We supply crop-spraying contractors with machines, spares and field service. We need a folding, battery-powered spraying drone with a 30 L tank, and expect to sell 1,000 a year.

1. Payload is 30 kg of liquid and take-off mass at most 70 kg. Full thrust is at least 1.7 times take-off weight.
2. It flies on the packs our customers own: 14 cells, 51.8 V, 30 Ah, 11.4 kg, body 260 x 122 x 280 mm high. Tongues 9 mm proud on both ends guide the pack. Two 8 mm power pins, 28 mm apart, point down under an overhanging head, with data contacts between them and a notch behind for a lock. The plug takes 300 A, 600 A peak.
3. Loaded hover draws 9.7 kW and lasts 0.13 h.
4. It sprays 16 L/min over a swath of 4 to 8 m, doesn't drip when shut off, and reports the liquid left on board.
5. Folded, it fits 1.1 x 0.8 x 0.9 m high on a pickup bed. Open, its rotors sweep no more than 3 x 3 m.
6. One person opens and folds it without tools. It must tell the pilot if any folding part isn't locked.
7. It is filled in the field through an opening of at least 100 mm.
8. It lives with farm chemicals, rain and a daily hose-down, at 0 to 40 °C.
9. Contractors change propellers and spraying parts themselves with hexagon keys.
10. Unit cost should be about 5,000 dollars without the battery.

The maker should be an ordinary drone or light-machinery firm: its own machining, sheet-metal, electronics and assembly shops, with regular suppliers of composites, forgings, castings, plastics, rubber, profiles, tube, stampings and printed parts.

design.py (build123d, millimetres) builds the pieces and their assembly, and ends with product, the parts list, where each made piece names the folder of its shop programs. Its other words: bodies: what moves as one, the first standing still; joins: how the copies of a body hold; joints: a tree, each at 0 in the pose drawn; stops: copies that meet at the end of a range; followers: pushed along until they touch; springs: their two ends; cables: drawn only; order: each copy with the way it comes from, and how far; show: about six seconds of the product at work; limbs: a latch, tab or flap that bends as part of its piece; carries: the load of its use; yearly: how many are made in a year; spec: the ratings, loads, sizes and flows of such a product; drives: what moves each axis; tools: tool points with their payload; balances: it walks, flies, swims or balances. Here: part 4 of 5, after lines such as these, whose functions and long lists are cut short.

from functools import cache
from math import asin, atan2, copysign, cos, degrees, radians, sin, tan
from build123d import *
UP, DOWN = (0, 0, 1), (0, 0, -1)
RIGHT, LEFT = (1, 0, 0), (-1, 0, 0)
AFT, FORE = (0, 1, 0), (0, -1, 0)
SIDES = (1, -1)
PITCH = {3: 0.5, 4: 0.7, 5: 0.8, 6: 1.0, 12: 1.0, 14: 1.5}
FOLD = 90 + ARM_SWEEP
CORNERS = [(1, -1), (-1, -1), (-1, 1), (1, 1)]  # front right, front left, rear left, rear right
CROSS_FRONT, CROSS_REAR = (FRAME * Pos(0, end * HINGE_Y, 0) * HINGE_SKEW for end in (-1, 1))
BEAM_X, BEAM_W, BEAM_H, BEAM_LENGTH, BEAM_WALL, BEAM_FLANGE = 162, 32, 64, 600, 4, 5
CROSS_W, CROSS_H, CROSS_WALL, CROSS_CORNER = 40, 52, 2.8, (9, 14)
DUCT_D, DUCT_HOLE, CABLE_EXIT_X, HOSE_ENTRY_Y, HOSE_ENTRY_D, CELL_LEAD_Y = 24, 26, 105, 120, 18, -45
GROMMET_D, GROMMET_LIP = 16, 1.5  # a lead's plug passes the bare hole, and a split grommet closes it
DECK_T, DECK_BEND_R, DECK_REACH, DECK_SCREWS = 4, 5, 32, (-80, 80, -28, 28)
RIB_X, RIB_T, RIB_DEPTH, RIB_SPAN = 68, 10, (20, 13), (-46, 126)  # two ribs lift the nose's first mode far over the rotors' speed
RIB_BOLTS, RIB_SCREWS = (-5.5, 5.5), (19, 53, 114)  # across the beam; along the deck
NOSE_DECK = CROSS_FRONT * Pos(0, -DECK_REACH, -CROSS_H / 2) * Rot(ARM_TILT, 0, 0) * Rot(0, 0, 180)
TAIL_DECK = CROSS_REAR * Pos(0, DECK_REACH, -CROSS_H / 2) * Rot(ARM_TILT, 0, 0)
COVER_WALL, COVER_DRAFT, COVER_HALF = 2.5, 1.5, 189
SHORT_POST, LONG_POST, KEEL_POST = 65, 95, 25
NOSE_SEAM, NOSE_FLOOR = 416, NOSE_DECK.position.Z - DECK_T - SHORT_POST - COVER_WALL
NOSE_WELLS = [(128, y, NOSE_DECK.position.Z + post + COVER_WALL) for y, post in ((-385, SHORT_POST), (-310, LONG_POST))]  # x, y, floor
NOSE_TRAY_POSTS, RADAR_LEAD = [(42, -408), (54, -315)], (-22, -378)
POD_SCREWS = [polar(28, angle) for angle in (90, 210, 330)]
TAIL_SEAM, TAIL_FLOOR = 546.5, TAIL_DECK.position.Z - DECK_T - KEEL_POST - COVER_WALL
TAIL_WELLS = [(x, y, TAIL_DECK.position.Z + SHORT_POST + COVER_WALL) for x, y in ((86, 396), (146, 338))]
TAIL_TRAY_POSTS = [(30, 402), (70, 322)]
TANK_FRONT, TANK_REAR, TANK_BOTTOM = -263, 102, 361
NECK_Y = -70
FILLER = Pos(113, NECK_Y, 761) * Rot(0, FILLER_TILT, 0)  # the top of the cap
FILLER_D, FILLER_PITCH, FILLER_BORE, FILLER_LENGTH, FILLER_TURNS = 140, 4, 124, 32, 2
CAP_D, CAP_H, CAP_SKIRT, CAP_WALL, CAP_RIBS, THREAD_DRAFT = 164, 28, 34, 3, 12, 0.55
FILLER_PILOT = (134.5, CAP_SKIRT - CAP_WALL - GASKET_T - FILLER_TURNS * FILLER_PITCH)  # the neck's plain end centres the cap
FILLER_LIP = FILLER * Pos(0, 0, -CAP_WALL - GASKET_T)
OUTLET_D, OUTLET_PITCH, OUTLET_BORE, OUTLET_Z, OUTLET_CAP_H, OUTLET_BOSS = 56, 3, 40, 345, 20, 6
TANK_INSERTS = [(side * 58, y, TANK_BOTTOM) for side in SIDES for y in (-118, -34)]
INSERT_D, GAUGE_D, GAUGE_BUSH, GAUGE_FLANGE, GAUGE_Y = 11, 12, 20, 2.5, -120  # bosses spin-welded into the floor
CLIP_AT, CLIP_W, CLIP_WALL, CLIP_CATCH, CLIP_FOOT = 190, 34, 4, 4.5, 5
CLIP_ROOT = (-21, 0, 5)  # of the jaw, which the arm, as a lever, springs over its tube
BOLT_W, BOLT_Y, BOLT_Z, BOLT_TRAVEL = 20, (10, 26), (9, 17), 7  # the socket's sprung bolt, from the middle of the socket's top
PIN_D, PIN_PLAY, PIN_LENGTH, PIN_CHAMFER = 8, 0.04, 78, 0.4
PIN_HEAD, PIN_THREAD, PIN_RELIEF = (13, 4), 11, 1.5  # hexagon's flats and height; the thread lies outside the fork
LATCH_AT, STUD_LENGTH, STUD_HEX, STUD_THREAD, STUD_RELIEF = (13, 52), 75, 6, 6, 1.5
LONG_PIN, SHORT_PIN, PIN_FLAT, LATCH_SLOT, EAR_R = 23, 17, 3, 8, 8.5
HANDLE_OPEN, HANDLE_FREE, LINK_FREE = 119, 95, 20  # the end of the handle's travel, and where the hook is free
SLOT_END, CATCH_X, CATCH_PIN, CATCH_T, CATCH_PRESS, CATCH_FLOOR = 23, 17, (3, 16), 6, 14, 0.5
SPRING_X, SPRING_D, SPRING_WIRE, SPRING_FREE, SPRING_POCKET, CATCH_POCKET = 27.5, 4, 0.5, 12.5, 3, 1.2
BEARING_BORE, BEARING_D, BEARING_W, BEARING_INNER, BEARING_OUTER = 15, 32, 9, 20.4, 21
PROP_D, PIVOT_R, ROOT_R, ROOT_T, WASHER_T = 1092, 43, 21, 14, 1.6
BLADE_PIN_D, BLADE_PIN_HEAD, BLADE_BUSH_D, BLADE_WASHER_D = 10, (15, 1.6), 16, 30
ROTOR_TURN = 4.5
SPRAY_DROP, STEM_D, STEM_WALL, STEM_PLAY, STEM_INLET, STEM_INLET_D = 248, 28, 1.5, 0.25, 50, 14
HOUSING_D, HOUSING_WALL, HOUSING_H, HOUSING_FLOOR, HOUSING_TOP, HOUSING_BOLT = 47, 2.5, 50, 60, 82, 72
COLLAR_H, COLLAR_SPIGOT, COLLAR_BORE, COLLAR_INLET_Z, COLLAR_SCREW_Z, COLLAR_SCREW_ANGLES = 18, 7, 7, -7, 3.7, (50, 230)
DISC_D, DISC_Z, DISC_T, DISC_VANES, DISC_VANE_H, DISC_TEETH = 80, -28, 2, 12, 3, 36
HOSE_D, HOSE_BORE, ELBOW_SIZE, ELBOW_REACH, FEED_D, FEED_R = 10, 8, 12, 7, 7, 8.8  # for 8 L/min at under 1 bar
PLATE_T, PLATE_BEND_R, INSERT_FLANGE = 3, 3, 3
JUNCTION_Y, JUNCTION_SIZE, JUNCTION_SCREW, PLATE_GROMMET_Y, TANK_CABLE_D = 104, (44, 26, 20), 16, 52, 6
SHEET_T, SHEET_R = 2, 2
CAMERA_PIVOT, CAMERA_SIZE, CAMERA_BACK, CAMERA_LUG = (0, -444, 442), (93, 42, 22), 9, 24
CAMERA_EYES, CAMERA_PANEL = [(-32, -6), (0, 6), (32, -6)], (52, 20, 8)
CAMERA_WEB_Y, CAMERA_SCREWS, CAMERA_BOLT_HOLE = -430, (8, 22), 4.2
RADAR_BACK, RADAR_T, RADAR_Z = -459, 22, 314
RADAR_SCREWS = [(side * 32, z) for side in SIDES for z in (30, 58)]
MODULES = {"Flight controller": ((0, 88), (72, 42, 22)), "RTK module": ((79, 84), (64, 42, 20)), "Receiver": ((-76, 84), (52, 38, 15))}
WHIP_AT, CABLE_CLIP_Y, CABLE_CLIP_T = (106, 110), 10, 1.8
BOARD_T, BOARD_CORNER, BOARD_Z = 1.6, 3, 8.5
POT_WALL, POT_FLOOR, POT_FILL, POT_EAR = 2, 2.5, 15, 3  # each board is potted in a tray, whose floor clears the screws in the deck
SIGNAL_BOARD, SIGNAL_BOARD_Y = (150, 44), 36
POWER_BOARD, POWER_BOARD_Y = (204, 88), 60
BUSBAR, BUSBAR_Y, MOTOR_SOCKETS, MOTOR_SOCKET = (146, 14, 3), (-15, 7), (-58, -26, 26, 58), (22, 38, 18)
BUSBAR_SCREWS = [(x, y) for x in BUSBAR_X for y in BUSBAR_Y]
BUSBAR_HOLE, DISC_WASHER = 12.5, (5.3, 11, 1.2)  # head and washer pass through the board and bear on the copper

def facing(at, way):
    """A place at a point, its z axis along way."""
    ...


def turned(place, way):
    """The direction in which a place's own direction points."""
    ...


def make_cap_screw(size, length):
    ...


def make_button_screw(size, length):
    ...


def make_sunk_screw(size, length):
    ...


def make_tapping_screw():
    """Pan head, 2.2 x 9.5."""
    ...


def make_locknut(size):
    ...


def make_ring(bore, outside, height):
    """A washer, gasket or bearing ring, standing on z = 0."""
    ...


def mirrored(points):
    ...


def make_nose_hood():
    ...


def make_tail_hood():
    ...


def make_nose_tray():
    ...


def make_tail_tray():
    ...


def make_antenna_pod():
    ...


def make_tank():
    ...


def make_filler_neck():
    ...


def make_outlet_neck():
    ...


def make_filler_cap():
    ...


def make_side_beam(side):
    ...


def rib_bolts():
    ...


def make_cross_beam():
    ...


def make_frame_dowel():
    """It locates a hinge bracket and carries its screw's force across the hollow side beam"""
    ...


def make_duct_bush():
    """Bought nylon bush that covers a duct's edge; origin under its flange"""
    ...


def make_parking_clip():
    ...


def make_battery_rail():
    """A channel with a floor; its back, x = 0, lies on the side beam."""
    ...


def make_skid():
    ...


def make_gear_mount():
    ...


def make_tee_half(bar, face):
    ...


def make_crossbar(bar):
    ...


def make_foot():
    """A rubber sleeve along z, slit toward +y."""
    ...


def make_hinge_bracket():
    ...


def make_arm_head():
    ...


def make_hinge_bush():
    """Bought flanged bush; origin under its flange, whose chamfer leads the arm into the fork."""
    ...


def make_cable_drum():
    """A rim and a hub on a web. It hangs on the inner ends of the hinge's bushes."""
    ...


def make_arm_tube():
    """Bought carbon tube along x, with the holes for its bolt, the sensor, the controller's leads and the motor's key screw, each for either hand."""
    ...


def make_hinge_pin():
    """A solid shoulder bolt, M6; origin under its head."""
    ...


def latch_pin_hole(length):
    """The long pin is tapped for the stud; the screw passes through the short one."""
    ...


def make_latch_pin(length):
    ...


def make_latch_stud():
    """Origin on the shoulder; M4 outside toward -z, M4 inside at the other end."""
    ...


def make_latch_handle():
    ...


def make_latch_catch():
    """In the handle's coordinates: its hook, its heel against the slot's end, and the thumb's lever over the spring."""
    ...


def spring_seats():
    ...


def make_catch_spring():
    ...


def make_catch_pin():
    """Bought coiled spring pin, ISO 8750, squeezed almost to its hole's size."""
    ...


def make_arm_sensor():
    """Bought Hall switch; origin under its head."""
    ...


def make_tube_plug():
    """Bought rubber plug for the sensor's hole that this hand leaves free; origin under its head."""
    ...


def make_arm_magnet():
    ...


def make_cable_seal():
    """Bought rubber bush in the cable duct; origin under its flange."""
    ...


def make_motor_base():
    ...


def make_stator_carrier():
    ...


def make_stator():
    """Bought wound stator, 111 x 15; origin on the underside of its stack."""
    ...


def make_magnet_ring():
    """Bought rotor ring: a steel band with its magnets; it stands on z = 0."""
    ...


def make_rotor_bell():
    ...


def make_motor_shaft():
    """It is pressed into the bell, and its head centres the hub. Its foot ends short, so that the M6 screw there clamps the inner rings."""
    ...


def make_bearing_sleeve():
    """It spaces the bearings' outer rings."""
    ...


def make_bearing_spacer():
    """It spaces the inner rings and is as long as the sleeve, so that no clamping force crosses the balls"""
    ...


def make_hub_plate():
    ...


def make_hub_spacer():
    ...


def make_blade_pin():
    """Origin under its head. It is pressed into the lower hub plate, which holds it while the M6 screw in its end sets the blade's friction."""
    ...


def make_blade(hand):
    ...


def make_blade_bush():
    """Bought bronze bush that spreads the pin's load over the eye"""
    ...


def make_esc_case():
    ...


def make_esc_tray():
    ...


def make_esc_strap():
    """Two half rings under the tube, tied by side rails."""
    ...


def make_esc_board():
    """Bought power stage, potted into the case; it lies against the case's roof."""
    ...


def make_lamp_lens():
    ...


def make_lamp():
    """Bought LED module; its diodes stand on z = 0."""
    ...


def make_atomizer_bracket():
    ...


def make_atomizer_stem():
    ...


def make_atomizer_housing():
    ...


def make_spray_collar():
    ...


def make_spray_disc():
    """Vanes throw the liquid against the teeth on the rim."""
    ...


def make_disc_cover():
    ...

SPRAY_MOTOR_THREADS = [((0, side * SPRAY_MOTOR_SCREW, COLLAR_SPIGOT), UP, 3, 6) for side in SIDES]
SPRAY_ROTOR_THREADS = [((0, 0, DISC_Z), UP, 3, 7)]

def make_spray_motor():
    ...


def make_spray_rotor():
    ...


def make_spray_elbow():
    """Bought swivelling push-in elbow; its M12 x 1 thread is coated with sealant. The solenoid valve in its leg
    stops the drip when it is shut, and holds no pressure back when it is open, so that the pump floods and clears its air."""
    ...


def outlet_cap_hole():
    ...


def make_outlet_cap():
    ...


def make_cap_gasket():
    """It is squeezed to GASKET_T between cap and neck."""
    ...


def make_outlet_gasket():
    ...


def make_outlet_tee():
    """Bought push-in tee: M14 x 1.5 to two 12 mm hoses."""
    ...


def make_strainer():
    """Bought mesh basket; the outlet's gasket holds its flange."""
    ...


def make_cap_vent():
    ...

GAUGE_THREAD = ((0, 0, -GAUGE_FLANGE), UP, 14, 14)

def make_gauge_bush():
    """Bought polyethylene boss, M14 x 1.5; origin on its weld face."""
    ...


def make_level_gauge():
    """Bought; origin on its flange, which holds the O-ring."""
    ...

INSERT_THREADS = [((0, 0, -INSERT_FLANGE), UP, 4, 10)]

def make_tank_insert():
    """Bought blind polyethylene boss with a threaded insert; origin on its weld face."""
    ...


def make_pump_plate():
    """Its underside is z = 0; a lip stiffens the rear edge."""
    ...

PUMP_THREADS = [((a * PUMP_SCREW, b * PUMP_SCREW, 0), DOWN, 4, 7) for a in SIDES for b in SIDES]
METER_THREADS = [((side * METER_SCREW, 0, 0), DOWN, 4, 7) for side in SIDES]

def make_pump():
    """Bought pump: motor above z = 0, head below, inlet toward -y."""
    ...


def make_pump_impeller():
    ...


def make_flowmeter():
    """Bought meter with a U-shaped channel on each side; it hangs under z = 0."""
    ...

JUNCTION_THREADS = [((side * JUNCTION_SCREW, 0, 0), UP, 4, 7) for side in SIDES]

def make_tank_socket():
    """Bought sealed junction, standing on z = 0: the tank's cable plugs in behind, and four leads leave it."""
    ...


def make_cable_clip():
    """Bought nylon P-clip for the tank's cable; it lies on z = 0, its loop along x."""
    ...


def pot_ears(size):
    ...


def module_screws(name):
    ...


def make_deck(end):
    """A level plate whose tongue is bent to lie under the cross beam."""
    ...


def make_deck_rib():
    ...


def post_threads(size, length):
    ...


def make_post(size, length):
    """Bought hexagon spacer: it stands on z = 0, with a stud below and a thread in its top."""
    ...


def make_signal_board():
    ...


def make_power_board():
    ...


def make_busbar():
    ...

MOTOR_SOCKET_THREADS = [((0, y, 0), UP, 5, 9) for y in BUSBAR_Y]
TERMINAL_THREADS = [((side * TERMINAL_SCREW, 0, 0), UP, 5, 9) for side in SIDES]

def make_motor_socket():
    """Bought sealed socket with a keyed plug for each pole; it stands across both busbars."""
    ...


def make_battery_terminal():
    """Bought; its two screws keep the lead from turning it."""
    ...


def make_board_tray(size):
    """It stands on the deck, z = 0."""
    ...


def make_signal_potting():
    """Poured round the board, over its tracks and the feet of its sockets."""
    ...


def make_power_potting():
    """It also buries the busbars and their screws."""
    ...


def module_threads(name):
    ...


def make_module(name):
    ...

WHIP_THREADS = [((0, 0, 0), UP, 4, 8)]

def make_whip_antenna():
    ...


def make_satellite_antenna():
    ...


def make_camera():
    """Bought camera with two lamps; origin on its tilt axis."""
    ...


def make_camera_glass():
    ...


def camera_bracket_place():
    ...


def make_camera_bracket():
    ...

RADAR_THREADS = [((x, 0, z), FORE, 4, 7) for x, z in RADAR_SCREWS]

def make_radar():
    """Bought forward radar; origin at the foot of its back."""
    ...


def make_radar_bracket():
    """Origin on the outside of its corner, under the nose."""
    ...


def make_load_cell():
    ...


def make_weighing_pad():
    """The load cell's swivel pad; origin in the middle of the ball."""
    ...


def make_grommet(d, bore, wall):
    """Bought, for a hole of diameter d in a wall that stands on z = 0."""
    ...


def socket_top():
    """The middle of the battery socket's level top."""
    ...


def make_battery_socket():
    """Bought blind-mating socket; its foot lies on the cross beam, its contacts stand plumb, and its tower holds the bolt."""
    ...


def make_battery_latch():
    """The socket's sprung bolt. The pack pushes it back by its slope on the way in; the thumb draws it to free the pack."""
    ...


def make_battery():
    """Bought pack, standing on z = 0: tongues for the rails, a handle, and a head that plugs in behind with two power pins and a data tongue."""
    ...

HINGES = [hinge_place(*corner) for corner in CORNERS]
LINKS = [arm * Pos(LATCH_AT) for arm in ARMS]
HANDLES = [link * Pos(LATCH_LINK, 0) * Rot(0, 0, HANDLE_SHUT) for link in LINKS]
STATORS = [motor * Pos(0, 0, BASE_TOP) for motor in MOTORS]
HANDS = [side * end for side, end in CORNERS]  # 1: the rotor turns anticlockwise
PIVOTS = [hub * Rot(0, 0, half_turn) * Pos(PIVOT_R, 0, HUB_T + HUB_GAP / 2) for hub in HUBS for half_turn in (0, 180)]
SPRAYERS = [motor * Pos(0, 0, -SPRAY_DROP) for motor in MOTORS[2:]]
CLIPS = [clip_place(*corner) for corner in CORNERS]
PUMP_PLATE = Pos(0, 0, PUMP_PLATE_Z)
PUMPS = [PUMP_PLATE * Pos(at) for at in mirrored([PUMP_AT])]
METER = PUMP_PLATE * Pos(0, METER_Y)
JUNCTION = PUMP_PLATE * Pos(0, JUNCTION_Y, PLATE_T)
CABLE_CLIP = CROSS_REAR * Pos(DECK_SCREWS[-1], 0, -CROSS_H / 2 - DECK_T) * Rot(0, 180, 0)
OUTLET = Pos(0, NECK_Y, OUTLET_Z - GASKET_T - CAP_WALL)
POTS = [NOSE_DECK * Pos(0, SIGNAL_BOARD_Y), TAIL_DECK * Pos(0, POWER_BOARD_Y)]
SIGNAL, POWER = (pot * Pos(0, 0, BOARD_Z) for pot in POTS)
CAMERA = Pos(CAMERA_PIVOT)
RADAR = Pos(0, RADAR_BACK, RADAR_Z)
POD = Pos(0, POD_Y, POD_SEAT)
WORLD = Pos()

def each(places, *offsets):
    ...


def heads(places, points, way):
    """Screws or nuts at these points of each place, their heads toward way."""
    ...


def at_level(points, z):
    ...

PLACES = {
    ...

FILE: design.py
    "Disc cover": SPRAYERS,
    "Disc screw": heads(SPRAYERS, [(0, 0, DISC_Z - DISC_T)], DOWN),
    # tank
    "Tank": [WORLD],
    "Filler neck": [FILLER_LIP],
    "Outlet neck": [facing((0, NECK_Y, OUTLET_Z), DOWN)],
    "Filler cap": [FILLER],
    "Cap gasket": [FILLER * facing((0, 0, -CAP_WALL), DOWN)],
    "Cap vent": [FILLER],
    "Strainer": [Pos(0, NECK_Y, OUTLET_Z)],
    "Outlet cap": [OUTLET],
    "Outlet gasket": [OUTLET * Pos(0, 0, CAP_WALL)],
    "Outlet tee": [OUTLET * Pos(0, 0, -OUTLET_BOSS)],
    "Gauge bush": [Pos(0, GAUGE_Y, TANK_BOTTOM)],
    "Level gauge": [Pos(0, GAUGE_Y, TANK_BOTTOM - GAUGE_FLANGE)],
    "Tank insert": [Pos(at) for at in TANK_INSERTS],
    "Pump plate": [PUMP_PLATE],
    "Plate screw": heads([PUMP_PLATE], at_level(TANK_INSERTS, 0), DOWN),
    "Pump": PUMPS,
    "Pump impeller": PUMPS,
    "Flowmeter": [METER],
    "Pump screw": heads(PUMPS, at_level([at for at, *_ in PUMP_THREADS], PLATE_T), UP) + heads([METER], at_level([at for at, *_ in METER_THREADS], PLATE_T), UP),
    "Tank socket": [JUNCTION],
    "Socket screw": heads([JUNCTION], at_level([at for at, *_ in JUNCTION_THREADS], -PLATE_T), DOWN),
    "Plate grommet": [PUMP_PLATE * Pos(0, PLATE_GROMMET_Y)],
    # decks, electronics and covers
    "Nose deck": [NOSE_DECK],
    "Deck rib": each([NOSE_DECK], *(Pos(side * RIB_X, 0) for side in SIDES)),
    "Rib screw": heads([NOSE_DECK], mirrored([(RIB_X, y, 0) for y in RIB_SCREWS]), UP),
    "Rib bolt": heads([CROSS_FRONT], at_level(rib_bolts(), -CROSS_H / 2 - DECK_T - RIB_DEPTH[0]), DOWN),
    "Tail deck": [TAIL_DECK],
    "Deck screw": heads([CROSS_FRONT, CROSS_REAR], [(x, 0, -CROSS_H / 2 - DECK_T) for x in DECK_SCREWS], DOWN)[:-1] + [CABLE_CLIP * Pos(0, 0, CABLE_CLIP_T)],
    "Cable clip": [CABLE_CLIP],
    "Signal tray": POTS[:1],
    "Power tray": POTS[1:],
    "Board screw": [at for pot, size in zip(POTS, (SIGNAL_BOARD, POWER_BOARD)) for at in heads([pot], at_level(pot_ears(size), POT_EAR), UP)],
    "Signal board": [SIGNAL],
    "Power board": [POWER],
    "Signal potting": POTS[:1],
    "Power potting": POTS[1:],
    "Busbar": [POWER * Pos(0, y, BOARD_T) for y in BUSBAR_Y],
    "Motor socket": [POWER * Pos(x, 0, BOARD_T + BUSBAR[2]) for x in MOTOR_SOCKETS],
    "Battery terminal": [POWER * Pos(0, y, BOARD_T + BUSBAR[2]) * Rot(0, 0, half_turn) for y, half_turn in zip(BUSBAR_Y, (0, 180))],
    "Busbar washer": heads([POWER], at_level(BUSBAR_SCREWS, BOARD_T), DOWN),
    "Busbar screw": heads([POWER], at_level(BUSBAR_SCREWS, BOARD_T - DISC_WASHER[2]), DOWN),
    **{name: [NOSE_DECK * Pos(at)] for name, (at, _) in MODULES.items()},
    "Module screw": heads([NOSE_DECK], [(x, y, -DECK_T) for name in MODULES for x, y in module_screws(name)], DOWN),
    "Receiver antenna": [NOSE_DECK * Pos(at) for at in mirrored([WHIP_AT])],
    "Antenna screw": heads([NOSE_DECK], at_level(mirrored([WHIP_AT]), -DECK_T), DOWN),
    "Camera bracket": [camera_bracket_place()],
    "Camera screw": heads([camera_bracket_place()], [(0, y, -SHEET_T) for y in CAMERA_SCREWS], DOWN),
    "Camera": [CAMERA],
    "Camera glass": heads([CAMERA], [(x, 2 - CAMERA_BACK - CAMERA_SIZE[2], z) for x, z in CAMERA_EYES], FORE),
    "Camera bolt": heads([CAMERA], [(CAMERA_LUG / 2 + SHEET_T, 0, 0)], RIGHT),
    "Camera nut": heads([CAMERA], [(-CAMERA_LUG / 2 - SHEET_T, 0, 0)], LEFT),
    "Radar bracket": [Pos(0, RADAR_BACK, NOSE_FLOOR)],
    "Radar": [RADAR],
    "Radar screw": heads([RADAR], [(x, SHEET_T, z) for x, z in RADAR_SCREWS], AFT),
    "Short hood post": heads([WORLD], at_level(mirrored(NOSE_WELLS[:1]), NOSE_DECK.position.Z) + at_level(mirrored(TAIL_WELLS), TAIL_DECK.position.Z), UP),
    "Long hood post": heads([WORLD], at_level(mirrored(NOSE_WELLS[1:]), NOSE_DECK.position.Z), UP),
    "Nose tray post": heads([WORLD], at_level(mirrored(NOSE_TRAY_POSTS), NOSE_DECK.position.Z - DECK_T), DOWN),
    "Tail tray post": heads([WORLD], at_level(mirrored(TAIL_TRAY_POSTS), TAIL_DECK.position.Z - DECK_T), DOWN),
    "Nose hood": [WORLD],
    "Tail hood": [WORLD],
    "Nose tray": [WORLD],
    "Tail tray": [WORLD],
    "Radar grommet": [Pos(*RADAR_LEAD, NOSE_FLOOR)],
    "Hood screw": heads([WORLD], mirrored(NOSE_WELLS + TAIL_WELLS), UP),
    "Tray screw": heads([WORLD], at_level(mirrored(NOSE_TRAY_POSTS[1:]), NOSE_FLOOR) + at_level(mirrored(TAIL_TRAY_POSTS), TAIL_FLOOR), DOWN),
    "Radar bracket screw": heads([WORLD], at_level(mirrored(NOSE_TRAY_POSTS[:1]), NOSE_FLOOR - SHEET_T), DOWN),
    "Antenna pod": [POD],
    "Satellite antenna": [POD],
    "Pod screw": heads([POD], at_level(POD_SCREWS, -COVER_WALL), DOWN),
}

if __name__ == "__main__":
    assembly = Compound(
        children=[
            *[at * make_side_beam(1) for at in PLACES["Side beam right"]],  # Side beam right
            *[at * make_side_beam(-1) for at in PLACES["Side beam left"]],  # Side beam left
            *[at * make_cross_beam() for at in PLACES["Cross beam"]],  # Cross beam
            *[at * make_duct_bush() for at in PLACES["Duct bush"]],  # Duct bush
            *[at * make_frame_dowel() for at in PLACES["Frame dowel"]],  # Frame dowel
            *[at * make_hinge_bracket() for at in PLACES["Hinge bracket"]],  # Hinge bracket
            *[at * make_cap_screw(6, 60) for at in PLACES["Frame screw"]],  # Frame screw
            *[at * make_cable_seal() for at in PLACES["Cable seal"]],  # Cable seal
            *[at * make_arm_sensor() for at in PLACES["Arm sensor"]],  # Arm sensor
            *[at * make_grommet(HOSE_ENTRY_D, 14, BEAM_FLANGE) for at in PLACES["Hose grommet"]],  # Hose grommet
            *[at * make_grommet(GROMMET_D, 5.5, BEAM_FLANGE) for at in PLACES["Lead grommet"]],  # Lead grommet
            *[at * make_parking_clip() for at in PLACES["Parking clip"]],  # Parking clip
            *[at * make_button_screw(4, 10) for at in PLACES["Clip screw"]],  # Clip screw
            *[at * make_battery_rail() for at in PLACES["Battery rail"]],  # Battery rail
            *[at * make_button_screw(4, 8) for at in PLACES["Rail screw"]],  # Rail screw
            *[at * make_load_cell() for at in PLACES["Load cell"]],  # Load cell
            *[at * make_weighing_pad() for at in PLACES["Weighing pad"]],  # Weighing pad
            *[at * make_battery_socket() for at in PLACES["Battery socket"]],  # Battery socket
            *[at * make_battery_latch() for at in PLACES["Battery latch"]],  # Battery latch
            *[at * make_button_screw(4, 12) for at in PLACES["Cell screw"]],  # Cell screw
            *[at * make_battery() for at in PLACES["Battery"]],  # Battery
            *[at * make_gear_mount() for at in PLACES["Gear mount"]],  # Gear mount
            *[at * make_cap_screw(4, 10) for at in PLACES["Mount screw"]],  # Mount screw
            *[at * make_skid() for at in PLACES["Skid"]],  # Skid
            *[at * make_cap_screw(4, 40) for at in PLACES["Skid bolt"]],  # Skid bolt
            *[at * make_locknut(4) for at in PLACES["Skid nut"]],  # Skid nut
            *[at * make_foot() for at in PLACES["Foot"]],  # Foot
            *[at * make_crossbar("front") for at in PLACES["Crossbar front"]],  # Crossbar front
            *[at * make_crossbar("rear") for at in PLACES["Crossbar rear"]],  # Crossbar rear
            *[at * make_tee_half("front", 1) for at in PLACES["Front tee half A"]],  # Front tee half A
            *[at * make_tee_half("front", -1) for at in PLACES["Front tee half B"]],  # Front tee half B
            *[at * make_tee_half("rear", 1) for at in PLACES["Rear tee half A"]],  # Rear tee half A
            *[at * make_tee_half("rear", -1) for at in PLACES["Rear tee half B"]],  # Rear tee half B
            *[at * make_button_screw(4, 16) for at in PLACES["Tee screw"]],  # Tee screw
            *[at * make_button_screw(4, 30) for at in PLACES["Crossbar bolt"]],  # Crossbar bolt
            *[at * make_locknut(4) for at in PLACES["Crossbar nut"]],  # Crossbar nut
            *[at * make_arm_head() for at in PLACES["Arm head"]],  # Arm head
            *[at * make_arm_magnet() for at in PLACES["Arm magnet"]],  # Arm magnet
            *[at * make_arm_tube() for at in PLACES["Arm tube"]],  # Arm tube
            *[at * make_tube_plug() for at in PLACES["Tube plug"]],  # Tube plug
            *[at * make_cap_screw(4, 60) for at in PLACES["Tube bolt"]],  # Tube bolt
            *[at * make_locknut(4) for at in PLACES["Tube nut"]],  # Tube nut
            *[at * make_hinge_bush() for at in PLACES["Hinge bush"]],  # Hinge bush
            *[at * make_cable_drum() for at in PLACES["Cable drum"]],  # Cable drum
            *[at * make_hinge_pin() for at in PLACES["Hinge pin"]],  # Hinge pin
            *[at * make_ring(6.4, 12, WASHER_T) for at in PLACES["Hinge washer"]],  # Hinge washer
            *[at * make_locknut(6) for at in PLACES["Hinge nut"]],  # Hinge nut
            *[at * make_latch_pin(LONG_PIN) for at in PLACES["Latch pin long"]],  # Latch pin long
            *[at * make_latch_stud() for at in PLACES["Latch stud"]],  # Latch stud
            *[at * make_latch_pin(SHORT_PIN) for at in PLACES["Latch pin short"]],  # Latch pin short
            *[at * make_cap_screw(4, 12) for at in PLACES["Latch screw"]],  # Latch screw
            *[at * make_latch_handle() for at in PLACES["Latch handle"]],  # Latch handle
            *[at * make_latch_catch() for at in PLACES["Latch catch"]],  # Latch catch
            *[at * make_catch_pin() for at in PLACES["Catch pin"]],  # Catch pin
            *[at * make_catch_spring() for at in PLACES["Catch spring"]],  # Catch spring
            *[at * make_motor_base() for at in PLACES["Motor base"]],  # Motor base
            *[at * make_cap_screw(4, 6) for at in PLACES["Key screw"]],  # Key screw
            *[at * make_cap_screw(4, 20) for at in PLACES["Clamp screw"]],  # Clamp screw
            *[at * make_cap_screw(5, 12) for at in PLACES["Motor screw"]],  # Motor screw
            *[at * make_stator_carrier() for at in PLACES["Stator carrier"]],  # Stator carrier
            *[at * make_stator() for at in PLACES["Stator"]],  # Stator
            *[at * make_ring(BEARING_OUTER, BEARING_D, BEARING_W) for at in PLACES["Bearing outer ring"]],  # Bearing outer ring
            *[at * make_ring(BEARING_BORE, BEARING_INNER, BEARING_W) for at in PLACES["Bearing inner ring"]],  # Bearing inner ring
            *[at * make_bearing_sleeve() for at in PLACES["Bearing sleeve"]],  # Bearing sleeve
            *[at * make_bearing_spacer() for at in PLACES["Bearing spacer"]],  # Bearing spacer
            *[at * make_rotor_bell() for at in PLACES["Rotor bell"]],  # Rotor bell
            *[at * make_magnet_ring() for at in PLACES["Magnet ring"]],  # Magnet ring
            *[at * make_motor_shaft() for at in PLACES["Motor shaft"]],  # Motor shaft
            *[at * make_ring(6.4, 18, WASHER_T) for at in PLACES["Shaft washer"]],  # Shaft washer
            *[at * make_button_screw(6, 12) for at in PLACES["Shaft screw"]],  # Shaft screw
            *[at * make_hub_plate() for at in PLACES["Hub plate"]],  # Hub plate
            *[at * make_hub_spacer() for at in PLACES["Hub spacer"]],  # Hub spacer
            *[at * make_button_screw(4, 35) for at in PLACES["Hub screw"]],  # Hub screw
            *[at * make_blade(1) for at in PLACES["Blade anticlockwise"]],  # Blade anticlockwise
            *[at * make_blade(-1) for at in PLACES["Blade clockwise"]],  # Blade clockwise
            *[at * make_blade_bush() for at in PLACES["Blade bush"]],  # Blade bush
            *[at * make_ring(BLADE_PIN_D + 0.5, BLADE_WASHER_D, WASHER_T) for at in PLACES["Blade washer"]],  # Blade washer
            *[at * make_blade_pin() for at in PLACES["Blade pin"]],  # Blade pin
            *[at * make_ring(6.4, 18, WASHER_T) for at in PLACES["Pivot washer"]],  # Pivot washer
            *[at * make_button_screw(6, 12) for at in PLACES["Blade screw"]],  # Blade screw
            *[at * make_esc_case() for at in PLACES["Controller case"]],  # Controller case
            *[at * make_esc_board() for at in PLACES["Controller board"]],  # Controller board
            *[at * make_esc_tray() for at in PLACES["Controller tray"]],  # Controller tray
            *[at * make_esc_strap() for at in PLACES["Controller strap"]],  # Controller strap
            *[at * make_cap_screw(4, 45) for at in PLACES["Controller screw"]],  # Controller screw
            *[at * make_lamp_lens() for at in PLACES["Lamp lens"]],  # Lamp lens
            *[at * make_lamp() for at in PLACES["Lamp"]],  # Lamp
            *[at * make_button_screw(3, 8) for at in PLACES["Lens screw"]],  # Lens screw
            *[at * make_atomizer_bracket() for at in PLACES["Atomizer bracket"]],  # Atomizer bracket
            *[at * make_cap_screw(3, 16) for at in PLACES["Atomizer screw"]],  # Atomizer screw
            *[at * make_atomizer_stem() for at in PLACES["Atomizer stem"]],  # Atomizer stem
            *[at * make_grommet(STEM_INLET_D, 10, 3.5) for at in PLACES["Stem grommet"]],  # Stem grommet
            *[at * make_button_screw(4, 40) for at in PLACES["Stem bolt"]],  # Stem bolt
            *[at * make_locknut(4) for at in PLACES["Stem nut"]],  # Stem nut
            *[at * make_atomizer_housing() for at in PLACES["Atomizer housing"]],  # Atomizer housing
            *[at * make_button_screw(3, 8) for at in PLACES["Housing screw"]],  # Housing screw
            *[at * make_spray_collar() for at in PLACES["Spray collar"]],  # Spray collar
            *[at * make_spray_elbow() for at in PLACES["Spray elbow"]],  # Spray elbow
            *[at * make_spray_motor() for at in PLACES["Atomizer motor"]],  # Atomizer motor
            *[at * make_spray_rotor() for at in PLACES["Atomizer rotor"]],  # Atomizer rotor
            *[at * make_sunk_screw(3, 30) for at in PLACES["Collar screw"]],  # Collar screw
            *[at * make_spray_disc() for at in PLACES["Spray disc"]],  # Spray disc
            *[at * make_disc_cover() for at in PLACES["Disc cover"]],  # Disc cover
            *[at * make_button_screw(3, 8) for at in PLACES["Disc screw"]],  # Disc screw
            *[at * make_tank() for at in PLACES["Tank"]],  # Tank
            *[at * make_filler_neck() for at in PLACES["Filler neck"]],  # Filler neck
            *[at * make_outlet_neck() for at in PLACES["Outlet neck"]],  # Outlet neck
            *[at * make_filler_cap() for at in PLACES["Filler cap"]],  # Filler cap
            *[at * make_cap_gasket() for at in PLACES["Cap gasket"]],  # Cap gasket
            *[at * make_cap_vent() for at in PLACES["Cap vent"]],  # Cap vent
            *[at * make_strainer() for at in PLACES["Strainer"]],  # Strainer
            *[at * make_outlet_cap() for at in PLACES["Outlet cap"]],  # Outlet cap
            *[at * make_outlet_gasket() for at in PLACES["Outlet gasket"]],  # Outlet gasket
            *[at * make_outlet_tee() for at in PLACES["Outlet tee"]],  # Outlet tee
            *[at * make_gauge_bush() for at in PLACES["Gauge bush"]],  # Gauge bush
            *[at * make_level_gauge() for at in PLACES["Level gauge"]],  # Level gauge
            *[at * make_tank_insert() for at in PLACES["Tank insert"]],  # Tank insert
            *[at * make_pump_plate() for at in PLACES["Pump plate"]],  # Pump plate
            *[at * make_button_screw(4, 10) for at in PLACES["Plate screw"]],  # Plate screw
            *[at * make_pump() for at in PLACES["Pump"]],  # Pump
            *[at * make_pump_impeller() for at in PLACES["Pump impeller"]],  # Pump impeller
            *[at * make_flowmeter() for at in PLACES["Flowmeter"]],  # Flowmeter
            *[at * make_button_screw(4, 8) for at in PLACES["Pump screw"]],  # Pump screw
            *[at * make_tank_socket() for at in PLACES["Tank socket"]],  # Tank socket
            *[at * make_button_screw(4, 8) for at in PLACES["Socket screw"]],  # Socket screw
            *[at * make_grommet(HOSE_ENTRY_D, 14, PLATE_T) for at in PLACES["Plate grommet"]],  # Plate grommet
            *[at * make_deck(-1) for at in PLACES["Nose deck"]],  # Nose deck
            *[at * make_deck_rib() for at in PLACES["Deck rib"]],  # Deck rib
            *[at * make_button_screw(4, 12) for at in PLACES["Rib screw"]],  # Rib screw
            *[at * make_cap_screw(4, 30) for at in PLACES["Rib bolt"]],  # Rib bolt
            *[at * make_deck(1) for at in PLACES["Tail deck"]],  # Tail deck
            *[at * make_button_screw(4, 10) for at in PLACES["Deck screw"]],  # Deck screw
            *[at * make_cable_clip() for at in PLACES["Cable clip"]],  # Cable clip
            *[at * make_board_tray(SIGNAL_BOARD) for at in PLACES["Signal tray"]],  # Signal tray
            *[at * make_board_tray(POWER_BOARD) for at in PLACES["Power tray"]],  # Power tray
            *[at * make_button_screw(3, 8) for at in PLACES["Board screw"]],  # Board screw
            *[at * make_signal_board() for at in PLACES["Signal board"]],  # Signal board
            *[at * make_power_board() for at in PLACES["Power board"]],  # Power board
            *[at * make_signal_potting() for at in PLACES["Signal potting"]],  # Signal potting
            *[at * make_power_potting() for at in PLACES["Power potting"]],  # Power potting
            *[at * make_busbar() for at in PLACES["Busbar"]],  # Busbar
            *[at * make_motor_socket() for at in PLACES["Motor socket"]],  # Motor socket

            *[at * make_battery_terminal() for at in PLACES["Battery terminal"]],  # Battery terminal
            *[at * make_ring(*DISC_WASHER) for at in PLACES["Busbar washer"]],  # Busbar washer
            *[at * make_button_screw(5, 12) for at in PLACES["Busbar screw"]],  # Busbar screw
            *[at * make_module("Flight controller") for at in PLACES["Flight controller"]],  # Flight controller
            *[at * make_module("RTK module") for at in PLACES["RTK module"]],  # RTK module
            *[at * make_module("Receiver") for at in PLACES["Receiver"]],  # Receiver
            *[at * make_button_screw(3, 8) for at in PLACES["Module screw"]],  # Module screw
            *[at * make_whip_antenna() for at in PLACES["Receiver antenna"]],  # Receiver antenna
            *[at * make_button_screw(4, 10) for at in PLACES["Antenna screw"]],  # Antenna screw
            *[at * make_camera_bracket() for at in PLACES["Camera bracket"]],  # Camera bracket
            *[at * make_button_screw(3, 8) for at in PLACES["Camera screw"]],  # Camera screw
            *[at * make_camera() for at in PLACES["Camera"]],  # Camera
            *[at * make_camera_glass() for at in PLACES["Camera glass"]],  # Camera glass
            *[at * make_cap_screw(4, 35) for at in PLACES["Camera bolt"]],  # Camera bolt
            *[at * make_locknut(4) for at in PLACES["Camera nut"]],  # Camera nut
            *[at * make_radar_bracket() for at in PLACES["Radar bracket"]],  # Radar bracket
            *[at * make_radar() for at in PLACES["Radar"]],  # Radar
            *[at * make_button_screw(4, 8) for at in PLACES["Radar screw"]],  # Radar screw
            *[at * make_post(4, SHORT_POST) for at in PLACES["Short hood post"]],  # Short hood post
            *[at * make_post(4, LONG_POST) for at in PLACES["Long hood post"]],  # Long hood post
            *[at * make_post(4, SHORT_POST) for at in PLACES["Nose tray post"]],  # Nose tray post
            *[at * make_post(4, KEEL_POST) for at in PLACES["Tail tray post"]],  # Tail tray post
            *[at * make_nose_hood() for at in PLACES["Nose hood"]],  # Nose hood
            *[at * make_tail_hood() for at in PLACES["Tail hood"]],  # Tail hood
            *[at * make_nose_tray() for at in PLACES["Nose tray"]],  # Nose tray
            *[at * make_tail_tray() for at in PLACES["Tail tray"]],  # Tail tray
            *[at * make_grommet(GROMMET_D, 4, COVER_WALL) for at in PLACES["Radar grommet"]],  # Radar grommet
            *[at * make_button_screw(4, 8) for at in PLACES["Hood screw"]],  # Hood screw
            *[at * make_button_screw(4, 8) for at in PLACES["Tray screw"]],  # Tray screw
            *[at * make_button_screw(4, 10) for at in PLACES["Radar bracket screw"]],  # Radar bracket screw
            *[at * make_antenna_pod() for at in PLACES["Antenna pod"]],  # Antenna pod
            *[at * make_satellite_antenna() for at in PLACES["Satellite antenna"]],  # Satellite antenna
            *[at * make_tapping_screw() for at in PLACES["Pod screw"]],  # Pod screw
        ]
    )


# ---------------------------------------------------------------- the product

CORNER_NAMES = ["front right", "front left", "rear left", "rear right"]
FOUR, REAR = range(4), (2, 3)
BLACK, GREY, WHITE = "#17181a plastic", "#848c9b plastic", "#d3d4d6 plastic"
ANODISED, POWDER, STEEL = "#202124 anodised", "#1b1c1e paint", "stainless steel"


def copies(*names):
    return [f"{name}-{n + 1}" for name in names for n in range(len(PLACES[name]))]


def share(k, of, *names):
    """The k-th of so many equal shares of each piece's copies."""
    return [copy for name in names for n, copy in enumerate(copies(name)) if n * of // len(PLACES[name]) == k]


def on_arm(k, *names):
    return share(k, 4, *names)


def on_sprayer(k, *names):
    return share(k - 2, 2, *names) if k in REAR else []


def blades(k):
    return share(k // 2, 2, "Blade anticlockwise" if HANDS[k] > 0 else "Blade clockwise")


def place_of(copy):
    name, _, number = copy.rpartition("-")
    return PLACES[name][int(number) - 1]


def point(place, at=(0, 0, 0)):
    return [round(v, 3) for v in (place * Pos(at)).position]


def direction(place, way=UP):
    return [round(v, 6) for v in turned(place, way)]


def made(folder, material, finish, **more):
    return {"folder": folder, "material": material, "finish": finish, **more}


def female(threads):
    """A bought unit's tapped holes, as the shop lists them."""
    return [{"male": False, "d": size, "pitch": PITCH[size], "from": list(at), "to": list(Vector(at) + Vector(way) * length)} for at, way, size, length in threads]


def thread(male, d, pitch, start, end):
    return {"male": male, "d": d, "pitch": pitch, "from": list(start), "to": list(end)}


def planned(holes):
    return [thread(False, h["tap"], h["pitch"], h["at"], Vector(h["at"]) + Vector(h["along"]) * h["tap_depth"]) for h in holes if "tap" in h]


def unit(name, grams, finish=BLACK, material="ABS", **more):
    return {"bought": name, "grams": grams, "finish": finish, "material": material, **more}


def rubber(name, grams, compound="EPDM"):
    return unit(name, grams, "black rubber", f"rubber {compound}")


def post(size, length):
    threads = [*female(post_threads(size, length)), thread(True, size, PITCH[size], (0, 0, 0), (0, 0, -5))]
    return unit(f"hexagon spacer M{size} x {length}, male and female", round(size * length / 35, 1), "aluminium", "aluminium 6061-T6", threads=threads)


STANDARD = {
    "BEARING 6002": ["Bearing outer ring", "Bearing inner ring"],
    "ISO10511 M4x0.7 A2": ["Skid nut", "Crossbar nut", "Tube nut", "Stem nut", "Camera nut"],
    "ISO10511 M6x1 A2": ["Hinge nut"],
    "ISO10642 M3x30 A2 with locking patch": ["Collar screw"],
    "ISO4762 M3x16 A2 with locking patch": ["Atomizer screw"],
    "ISO4762 M4x10 A2 with locking patch": ["Mount screw"],
    "ISO4762 M4x12 A2 with locking patch": ["Latch screw"],
    "ISO4762 M4x20 A2 with locking patch": ["Clamp screw"],
    "ISO4762 M4x30 A2 with locking patch": ["Rib bolt"],
    "ISO4762 M4x35 A2": ["Camera bolt"],
    "ISO4762 M4x40 A2": ["Skid bolt"],
    "ISO4762 M4x45 A2 with locking patch": ["Controller screw"],
    "ISO4762 M4x6 A2 with locking patch": ["Key screw"],
    "ISO4762 M4x60 A2": ["Tube bolt"],
    "ISO4762 M5x12 A2 with locking patch": ["Motor screw"],
    "ISO4762 M6x60 A2 with locking patch": ["Frame screw"],
    "ISO7089 M6 A2": ["Hinge washer"],
    "ISO7380 M3x8 A2 with locking patch": ["Lens screw", "Housing screw", "Disc screw", "Board screw", "Module screw", "Camera screw"],
    "ISO7380 M4x10 A2 with locking patch": ["Clip screw", "Plate screw", "Deck screw", "Antenna screw", "Radar bracket screw"],
    "ISO7380 M4x12 A2 with locking patch": ["Cell screw", "Rib screw"],
    "ISO7380 M4x16 A2": ["Tee screw"],
    "ISO7380 M4x30 A2": ["Crossbar bolt"],
    "ISO7380 M4x35 A2 with locking patch": ["Hub screw"],
    "ISO7380 M4x40 A2": ["Stem bolt"],
    "ISO7380 M4x8 A2 with locking patch": ["Rail screw", "Pump screw", "Socket screw", "Radar screw", "Hood screw", "Tray screw"],
    "ISO7380 M5x12 A2 with locking patch": ["Busbar screw"],
    "ISO7380 M6x12 A2 with locking patch": ["Shaft screw", "Blade screw"],
    "MAGNET 4x2": ["Arm magnet"],
    "TAPPING 2.2x9.5 A2": ["Pod screw"],
}
MOTOR = "frameless outrunner motor 11115, 95 rpm/V, 14S, 2600 W (7350 W peak)"
SPRAY_DRIVE = "sealed brushless atomizer motor with driver and valve output, 12-18S, 500 W, 15000 rpm"
PUMP = "impeller pump with brushless motor and driver, 14S, 30 W, 8 L/min at 0.9 bar"
BATTERY_SOCKET = "floating blind-mating battery socket 60 V 300 A (600 A peak) with data contacts and sprung locking bolt"
POTTING = "clear two-part polyurethane potting resin, flame-retardant"
LOAD_CELL = "load cell 50 kg, 5 V, with swivel pad"
ELBOW_THREAD = thread(True, ELBOW_SIZE, PITCH[ELBOW_SIZE], *((HOUSING_D / 2 - 0.5 - x, 0, COLLAR_INLET_Z) for x in (0, ELBOW_REACH)))

PIECES = {
    "Side beam right": made("side_beam_right", "aluminium 6061-T6", ANODISED),
    "Side beam left": made("side_beam_left", "aluminium 6061-T6", ANODISED),
    "Cross beam": made("cross_beam", "aluminium 6061-T6", ANODISED),
    "Frame dowel": made("frame_dowel", "stainless steel 303", STEEL),
    "Hinge bracket": made("hinge_bracket", "aluminium A380", POWDER),
    "Parking clip": made("parking_clip", "PA6-GF30", BLACK),
    "Battery rail": made("battery_rail", "PA6-GF30", BLACK),
    "Gear mount": made("gear_mount", "PA6-GF30", BLACK),
    "Skid": made("skid", "aluminium 6061-T6", ANODISED),
    "Foot": made("foot", "rubber EPDM", "#8d8f92 rubber"),
    "Crossbar front": made("crossbar_front", "aluminium 6061-T6", ANODISED),
    "Crossbar rear": made("crossbar_rear", "aluminium 6061-T6", ANODISED),
    "Front tee half A": made("front_tee_half_a", "PA6-GF30", BLACK),
    "Front tee half B": made("front_tee_half_b", "PA6-GF30", BLACK),
    "Rear tee half A": made("rear_tee_half_a", "PA6-GF30", BLACK),
    "Rear tee half B": made("rear_tee_half_b", "PA6-GF30", BLACK),
    "Arm head": made("arm_head", "aluminium A380", POWDER),
    "Hinge pin": made("hinge_pin", "stainless steel 420", STEEL, threads=[thread(True, 6, PITCH[6], *((0, 0, -PIN_LENGTH - z) for z in (PIN_RELIEF, PIN_THREAD)))]),
    "Cable drum": made("cable_drum", "acetal (POM)", BLACK),
    "Latch pin long": made("latch_pin_long", "stainless steel 420", STEEL, threads=planned([latch_pin_hole(LONG_PIN)])),
    "Latch pin short": made("latch_pin_short", "stainless steel 420", STEEL),
    "Latch stud": made("latch_stud", "stainless steel 420", STEEL, threads=[thread(True, 4, PITCH[4], (0, 0, -STUD_RELIEF), (0, 0, -STUD_THREAD))]),
    "Latch handle": made("latch_handle", "aluminium A380", POWDER),
    "Latch catch": made("latch_catch", "stainless steel 420", STEEL),
    "Catch spring": made("catch_spring", "stainless steel 304", STEEL),
    "Motor base": made("motor_base", "aluminium 6061-T6", ANODISED),
    "Stator carrier": made("stator_carrier", "aluminium A380", POWDER),
    "Bearing sleeve": made("bearing_sleeve", "aluminium 6061-T6", "aluminium"),
    "Bearing spacer": made("bearing_spacer", "aluminium 6061-T6", "aluminium"),
    "Rotor bell": made("rotor_bell", "aluminium A380", POWDER),
    "Motor shaft": made("motor_shaft", "stainless steel 303", STEEL),
    "Hub plate": made("hub_plate", "aluminium 7075-T6", ANODISED),
    "Hub spacer": made("hub_spacer", "aluminium 6061-T6", ANODISED),
    "Blade pin": made("blade_pin", "stainless steel 420", STEEL),
    "Blade anticlockwise": made("blade_anticlockwise", "PA6-GF30", "#4a4b4d plastic"),
    "Blade clockwise": made("blade_clockwise", "PA6-GF30", "#4a4b4d plastic"),
    "Controller case": made("controller_case", "aluminium A380", POWDER),
    "Controller tray": made("controller_tray", "PA6-GF30", BLACK),
    "Controller strap": made("controller_strap", "PA6-GF30", BLACK),
    "Lamp lens": made("lamp_lens", "PC", "clear"),
    "Atomizer bracket": made("atomizer_bracket", "PA6-GF30", BLACK),
    "Atomizer stem": made("atomizer_stem", "aluminium 6061-T6", ANODISED),
    "Atomizer housing": made("atomizer_housing", "PA6-GF30", BLACK),
    "Spray collar": made("spray_collar", "aluminium 6061-T6", ANODISED),
    "Spray disc": made("spray_disc", "acetal (POM)", "#3a3b3d plastic"),
    "Disc cover": made("disc_cover", "acetal (POM)", "#3a3b3d plastic"),
    "Tank": made("tank", "HDPE", WHITE),
    "Filler neck": made("filler_neck", "HDPE", WHITE, threads=[thread(True, FILLER_D, FILLER_PITCH, (0, 0, -FILLER_PILOT[1]), (0, 0, -FILLER_LENGTH))]),
    "Outlet neck": made("outlet_neck", "HDPE", WHITE, threads=[thread(True, OUTLET_D, OUTLET_PITCH, (0, 0, 0), (0, 0, OUTLET_Z - TANK_BOTTOM))]),
    "Filler cap": made("filler_cap", "PP", BLACK, threads=[thread(False, FILLER_D, FILLER_PITCH, (0, 0, -CAP_WALL), (0, 0, -CAP_SKIRT))]),
    "Cap gasket": made("cap_gasket", "rubber FKM", "black rubber"),
    "Outlet cap": made("outlet_cap", "PP", BLACK, threads=[thread(False, OUTLET_D, OUTLET_PITCH, (0, 0, CAP_WALL), (0, 0, OUTLET_CAP_H)), *planned([outlet_cap_hole()])]),
    "Outlet gasket": made("outlet_gasket", "rubber FKM", "black rubber"),
    "Pump plate": made("pump_plate", "aluminium 5052-H32", ANODISED),
    "Nose deck": made("nose_deck", "aluminium 5052-H32", ANODISED),
    "Deck rib": made("deck_rib", "aluminium 5052-H32", ANODISED),
    "Signal tray": made("signal_tray", "PC-ABS V0", BLACK),
    "Power tray": made("power_tray", "PC-ABS V0", BLACK),
    "Tail deck": made("tail_deck", "aluminium 5052-H32", ANODISED),
    "Signal board": made("signal_board", "FR4", "black plastic"),
    "Power board": made("power_board", "FR4", "black plastic"),
    "Busbar": made("busbar", "copper", "tin"),
    "Camera bracket": made("camera_bracket", "aluminium 5052-H32", ANODISED),
    "Radar bracket": made("radar_bracket", "aluminium 5052-H32", ANODISED),
    "Nose hood": made("nose_hood", "PC-ABS", GREY),
    "Tail hood": made("tail_hood", "PC-ABS", GREY),
    "Nose tray": made("nose_tray", "PC-ABS", GREY),
    "Tail tray": made("tail_tray", "PC-ABS", GREY),
    "Antenna pod": made("antenna_pod", "PC-ABS", GREY),
    **{name: {"bought": standard} for standard, names in STANDARD.items() for name in names},
    **{name: unit("large washer ISO 7093 M6", 2.8, STEEL, "stainless steel 304") for name in ("Shaft washer", "Pivot washer")},
    "Blade washer": unit("nylon washer 10.5 x 30 x 1.6", 1.1, material="PA6"),
    "Blade bush": unit("bronze bush 10 x 16 x 14", 14.8, "bronze", "phosphor bronze"),
    "Hinge bush": unit("flanged bronze bush 8 x 12 x 12", 8.2, "bronze", "phosphor bronze"),
    "Catch pin": unit("coiled spring pin ISO 8750 3 x 16", 0.5, STEEL, "stainless steel 304"),
    "Arm tube": unit("carbon fibre tube 40 x 36 x 676, drilled", 250, "#232426 plastic", "carbon fibre"),
    "Tube plug": rubber("blanking plug 5 mm", 0.1),
    "Cable seal": rubber("cable bush 24 x 20", 2),
    "Arm sensor": unit("sealed Hall switch, button type, 5 V", 1),
    "Stator": unit(MOTOR, 720, "copper", "electrical steel M270-35A"),
    "Magnet ring": unit(MOTOR, 200, POWDER, "mild steel S235"),
    "Controller board": unit("FOC speed controller board 14S, 80 A (150 A peak), CAN and PWM, with keyed supply plugs", 190, "green plastic", "FR4"),
    "Lamp": unit("LED navigation lamp 12 V 1 W", 2, "white plastic"),
    "Atomizer motor": unit(SPRAY_DRIVE, 200, ANODISED, "aluminium 6061-T6", threads=female(SPRAY_MOTOR_THREADS)),
    "Atomizer rotor": unit(SPRAY_DRIVE, 10, STEEL, "stainless steel 316", threads=female(SPRAY_ROTOR_THREADS)),
    "Spray elbow": unit("swivelling push-in elbow with coaxial solenoid valve, normally closed, 6 mm, 12 V 3 W, M12 x 1 to 10 mm", 48, material="acetal (POM)", threads=[ELBOW_THREAD]),
    "Cap vent": rubber("pull-in umbrella vent 8 mm", 3, "FKM"),
    "Strainer": unit("basket strainer 40 mm, 50 mesh", 8, material="PP"),
    "Outlet tee": unit("swivelling push-in tee with O-ring, M14 x 1.5 to 2 x 12 mm", 16, material="PP", threads=[thread(True, 14, 1.5, (0, 0, 0), (0, 0, 8))]),
    "Level gauge": unit("continuous level gauge 12 x 325, M14 x 1.5 with FKM O-ring, 12 V, CAN", 80, STEEL, "stainless steel 316", threads=[thread(True, 14, PITCH[14], (0, 0, 0), (0, 0, 14))]),
    "Tank insert": unit("blind spin-weld boss with stainless M4 insert", 3, WHITE, "HDPE", threads=female(INSERT_THREADS)),
    "Pump": unit(PUMP, 380, material="PPS-GF40", threads=female(PUMP_THREADS)),
    "Pump impeller": unit(PUMP, 50, material="PPS-GF40"),
    "Flowmeter": unit("two-channel ultrasonic flowmeter 12 V, 2 x 10 L/min", 130, material="PP", threads=female(METER_THREADS)),
    "Load cell": unit(LOAD_CELL, 55, "aluminium", "aluminium 6061-T6"),
    "Weighing pad": unit(LOAD_CELL, 3, material="PA6"),
    "Radar grommet": rubber("split grommet 16 x 4", 1.3),
    "Lead grommet": rubber("split grommet 16 x 5.5", 1.7),
    "Hose grommet": rubber("grommet 18 x 14", 1.3),
    "Stem grommet": rubber("split grommet 14 x 10", 0.8),
    "Plate grommet": rubber("grommet 18 x 14 for 3 mm sheet", 1),
    "Duct bush": unit("nylon edge bush 26 x 24", 0.6, material="PA6"),
    "Cable clip": unit("nylon P-clip 6 mm", 0.7, material="PA6"),
    "Tank socket": unit("sealed six-pole socket and plug with four-way junction, 60 V 5 A", 35, material="PBT-GF30 V0", threads=female(JUNCTION_THREADS)),
    "Gauge bush": unit("spin-weld tank boss M14 x 1.5", 3, WHITE, "HDPE", threads=female([GAUGE_THREAD])),
    "Battery": unit("smart lithium battery 14S 51.8 V 30 Ah with protection, thermistor, fuse, power switch and CAN", 11400, "#3c3f44 plastic", "PC-ABS V0"),
    "Battery socket": unit(BATTERY_SOCKET, 185, material="PBT-GF30 V0"),
    "Battery latch": unit(BATTERY_SOCKET, 6, material="PBT-GF30 V0"),
    "Motor socket": unit("sealed two-pole power socket with two keyed single-pole plugs, 60 V 150 A", 42, "#e8791a plastic", "PBT-GF30 V0", threads=female(MOTOR_SOCKET_THREADS)),
    "Battery terminal": unit("insulated terminal block 300 A with sealed lead entry", 40, material="brass C360", threads=female(TERMINAL_THREADS)),
    "Flight controller": unit("sealed flight controller with damped inertial unit, 12-100 V 5 W, two CAN buses", 120, "aluminium", "aluminium 6061-T6", threads=female(module_threads("Flight controller"))),
    "RTK module": unit("sealed RTK positioning module 12 V 2 W", 90, "aluminium", "aluminium 6061-T6", threads=female(module_threads("RTK module"))),
    "Receiver": unit("sealed radio and video receiver 12 V 3 W", 60, threads=female(module_threads("Receiver"))),
    "Receiver antenna": unit("whip antenna 2.4 GHz", 10, threads=female(WHIP_THREADS)),
    "Satellite antenna": unit("helical GNSS antenna 5 V", 45, "white plastic"),
    "Camera": unit("waterproof FPV camera with two lamps, 12 V 6 W", 110, "#0c0c0d plastic"),
    "Camera glass": unit("glass window 15 x 2", 0.9, "#55585e plastic", "glass"),
    "Radar": unit("obstacle radar 24 GHz, 12 V 2 W, CAN", 190, "#141415 plastic", threads=female(RADAR_THREADS)),
    "Busbar washer": unit("conical spring washer DIN 6796 M5", 0.7, STEEL, "stainless steel 304"),
    "Signal potting": unit(POTTING, 60, "clear", "polyurethane"),
    "Power potting": unit(POTTING, 160, "clear", "polyurethane"),
    "Short hood post": post(4, SHORT_POST),
    "Long hood post": post(4, LONG_POST),
    "Nose tray post": post(4, SHORT_POST),
    "Tail tray post": post(4, KEEL_POST),
}

# ---- what moves as one, what is joined, and the joints

ARM_PIECES = ["Arm head", "Arm sensor", "Arm tube", "Tube plug", "Tube bolt", "Tube nut", "Hinge bush", "Cable drum", "Motor base", "Key screw", "Clamp screw"]
ARM_PIECES += ["Motor screw", "Stator carrier", "Stator", "Bearing outer ring", "Bearing sleeve"]
ARM_PIECES += ["Controller case", "Controller board", "Controller tray", "Controller strap", "Controller screw", "Lamp lens", "Lamp", "Lens screw"]
SPRAYER_PIECES = ["Atomizer bracket", "Atomizer screw", "Atomizer stem", "Stem grommet", "Stem bolt", "Stem nut"]
SPRAYER_PIECES += ["Atomizer housing", "Housing screw", "Spray collar", "Spray elbow", "Atomizer motor", "Collar screw"]
ROTOR_PIECES = ["Rotor bell", "Magnet ring", "Motor shaft", "Bearing inner ring", "Bearing spacer", "Shaft washer", "Shaft screw"]
ROTOR_PIECES += ["Hub plate", "Hub spacer", "Hub screw", "Blade washer", "Blade pin", "Pivot washer", "Blade screw"]
ROTOR_SPEED, DISC_SPEED, PUMP_SPEED = 4900 * 6, 15000 * 6, 6000 * 6  # degrees a second
BLADE_RANGE = (-108, 108)  # to the hub's spacer
BLADE_STOW = {1: (88, -95), -1: (95, -88)}  # both blades lie along the tube


def hinge(name, on, moves, place, way=UP, **more):
    return {"name": name, "type": "hinge", "on": on, "moves": moves, "at": point(place), "axis": direction(place, way), **more}


def stowed(k):
    """What moves before an arm folds: its latch opens and its blades are laid along the tube."""
    name = CORNER_NAMES[k]
    first, second = BLADE_STOW[HANDS[k]]
    latch = {f"{name} catch": -CATCH_PRESS, f"{name} handle": HANDLE_FREE, f"{name} link": LINK_FREE}
    return {**latch, f"{name} rotor": -HANDS[k] * ROTOR_TURN, f"{name} blade 1": first, f"{name} blade 2": second}


BUSHED = [f"Side beam {'right' if side > 0 else 'left'}-1" for side, _ in CORNERS] + [beam for beam in copies("Cross beam") for _ in SIDES]
BODIES = {"frame": ["Side beam right-1"]}
JOINS, JOINTS, STOPS, DRIVES, SPRINGS, LIMBS, FOLLOWERS = [], [], [], [], [], [], []
for k, name in enumerate(CORNER_NAMES):
    n = k + 1
    arm, link, handle, catch, rotor = (f"{name} {part}" for part in ("arm", "link", "handle", "catch", "rotor"))
    BODIES[arm] = on_arm(k, *ARM_PIECES) + on_sprayer(k, *SPRAYER_PIECES)
    BODIES[link] = on_arm(k, "Latch pin long", "Latch stud", "Latch pin short", "Latch screw")
    BODIES[handle] = on_arm(k, "Latch handle", "Arm magnet", "Catch pin", "Catch spring")
    BODIES[catch] = on_arm(k, "Latch catch")
    BODIES[rotor] = on_arm(k, *ROTOR_PIECES)
    before = {**stowed(3 - k), f"{CORNER_NAMES[3 - k]} fold": -FOLD} if k in REAR else {}
    latched = [f"Latch handle-{n}", f"Arm head-{n}"]
    JOINTS.append(hinge(f"{name} fold", "frame", arm, HINGES[k], range=[-FOLD, 0], after={**before, **stowed(k)}, holds_by=latched))
    JOINTS.append(hinge(link, "frame", link, LINKS[k], range=[0, LINK_FREE], after={catch: -CATCH_PRESS, handle: HANDLE_FREE}, holds_by=latched))
    JOINTS.append(hinge(handle, link, handle, HANDLES[k], range=[0, HANDLE_OPEN], after={catch: -CATCH_PRESS}, holds_by=[f"Latch catch-{n}", f"Arm head-{n}"]))
    JOINTS.append(hinge(catch, handle, catch, HANDLES[k] * Pos(CATCH_X, 0), range=[-CATCH_PRESS, 0]))
    foot, top = (point(HANDLES[k], (SPRING_X, y, 0)) for y in spring_seats())
    SPRINGS.append({"copy": f"Catch spring-{n}", "from": [handle, foot], "to": [catch, top]})
    STOPS += [{"joint": catch, "at": at, "between": [f"Latch catch-{n}", f"Latch handle-{n}"]} for at in (0, -CATCH_PRESS)]
    JOINTS.append(hinge(rotor, arm, rotor, STATORS[k]))
    STOPS.append({"joint": f"{name} fold", "at": 0, "between": [f"Arm head-{n}", f"Hinge bracket-{n}"]})
    STOPS.append({"joint": f"{name} fold", "at": -FOLD, "between": [f"Arm tube-{n}", f"Parking clip-{n}"]})
    STOPS.append({"joint": handle, "at": 0, "between": [f"Latch handle-{n}", f"Arm tube-{n}"]})
    jaw = {"box": [[-26, -CLIP_W, CLIP_ROOT[2]], [26, CLIP_W, 30]], "at": point(CLIPS[k], CLIP_ROOT), "axis": direction(CLIPS[k], FORE)}
    LIMBS.append({"name": f"{name} clip", "of": f"Parking clip-{n}", **jaw, "range": [0, 10]})
    FOLLOWERS.append({"joint": f"{name} clip", "between": [f"{name} clip", f"Arm tube-{n}"], "toward": -1})
    DRIVES.append({"joint": rotor, "by": [f"Stator-{n}", f"Magnet ring-{n}"], "rated": 7.9, "peak": 15, "speed": ROTOR_SPEED})
    for b, blade in enumerate(blades(k)):
        body, (bush, pin) = f"{name} blade {b + 1}", share(2 * k + b, 8, "Blade bush", "Blade pin")
        BODIES[body] = [blade, bush]
        JOINS += [[bush, blade, "press"], [pin, on_arm(k, "Hub plate")[0], "press"]]
        JOINTS.append(hinge(body, rotor, body, PIVOTS[2 * k + b], range=BLADE_RANGE, holds_by=[share(2 * k + b, 8, "Blade washer")[1], blade]))
    JOINS += [[f"Arm tube-{n}", f"Arm head-{n}", "glue"], [f"Arm sensor-{n}", f"Arm tube-{n}", "glue"], [f"Arm magnet-{n}", f"Latch handle-{n}", "glue"]]
    JOINS += [[bush, f"Arm head-{n}", "press"] for bush in on_arm(k, "Hinge bush")] + [[f"Tube plug-{n}", f"Arm tube-{n}", "press"]]
    JOINS += [[f"Motor base-{n}", f"Arm tube-{n}", "clamp"], [f"Catch pin-{n}", f"Latch handle-{n}", "press"]]
    JOINS += [[f"Stator-{n}", f"Stator carrier-{n}", "glue"], [f"Magnet ring-{n}", f"Rotor bell-{n}", "glue"], [f"Motor shaft-{n}", f"Rotor bell-{n}", "press"]]
    JOINS += [[ring, f"Stator carrier-{n}", "press"] for ring in on_arm(k, "Bearing outer ring")]
    JOINS += [[ring, f"Motor shaft-{n}", "press"] for ring in on_arm(k, "Bearing inner ring")]
    JOINS.append([f"Controller board-{n}", f"Controller case-{n}", "glue"])  # it is potted, which seals it
    JOINS += [[f"Controller strap-{n}", f"Arm tube-{n}", "clamp"], [f"Lamp-{n}", f"Lamp lens-{n}", "glue"]]
    JOINS += [[f"Cable seal-{n}", f"Hinge bracket-{n}", "press"], [f"Foot-{n}", f"Skid-{1 if CORNERS[k][0] > 0 else 2}", "glue"]]
for n, side in enumerate(("right", "left"), 1):
    k = 4 - n
    disc, pump = f"{side} atomizer", f"{side} pump"
    BODIES[disc] = on_sprayer(k, "Atomizer rotor", "Spray disc", "Disc cover", "Disc screw")
    BODIES[pump] = [f"Pump impeller-{n}"]
    JOINTS += [hinge(disc, f"{CORNER_NAMES[k]} arm", disc, SPRAYERS[k - 2]), hinge(pump, "frame", pump, PUMPS[n - 1])]
    DRIVES.append({"joint": disc, "by": on_sprayer(k, "Atomizer motor", "Atomizer rotor"), "rated": 0.25, "peak": 0.4, "speed": DISC_SPEED})
    DRIVES.append({"joint": pump, "by": [f"Pump-{n}", f"Pump impeller-{n}"], "rated": 0.04, "peak": 0.08, "speed": PUMP_SPEED})
    JOINS.append([*on_sprayer(k, "Disc cover", "Spray disc"), "weld"])  # ultrasonic, on the vanes
    JOINS += [[f"{bar} tee half B-{n}", f"Skid-{n}", "clamp"] for bar in ("Front", "Rear")]
BODIES["camera"] = copies("Camera", "Camera glass")
BODIES["cap"] = copies("Filler cap", "Cap gasket", "Cap vent")
BODIES["battery"] = copies("Battery")
BODIES["battery latch"] = copies("Battery latch")
JOINTS.append(hinge("camera tilt", "frame", "camera", CAMERA, RIGHT, range=[-14, 14], holds_by=["Camera bracket-1", "Camera-1"]))
JOINTS.append({**hinge("cap", "frame", "cap", FILLER), "type": "screw", "pitch": FILLER_PITCH, "range": [0, 360 * FILLER_TURNS], "comes_out": True})
JOINTS.append({**hinge("battery latch", "frame", "battery latch", socket_top(), AFT), "type": "slide", "range": [0, BOLT_TRAVEL], "holds_by": copies("Battery socket", "Battery latch")})
STOPS += [{"joint": "battery latch", "at": at, "between": copies("Battery latch", "Battery socket")} for at in (0, BOLT_TRAVEL)]
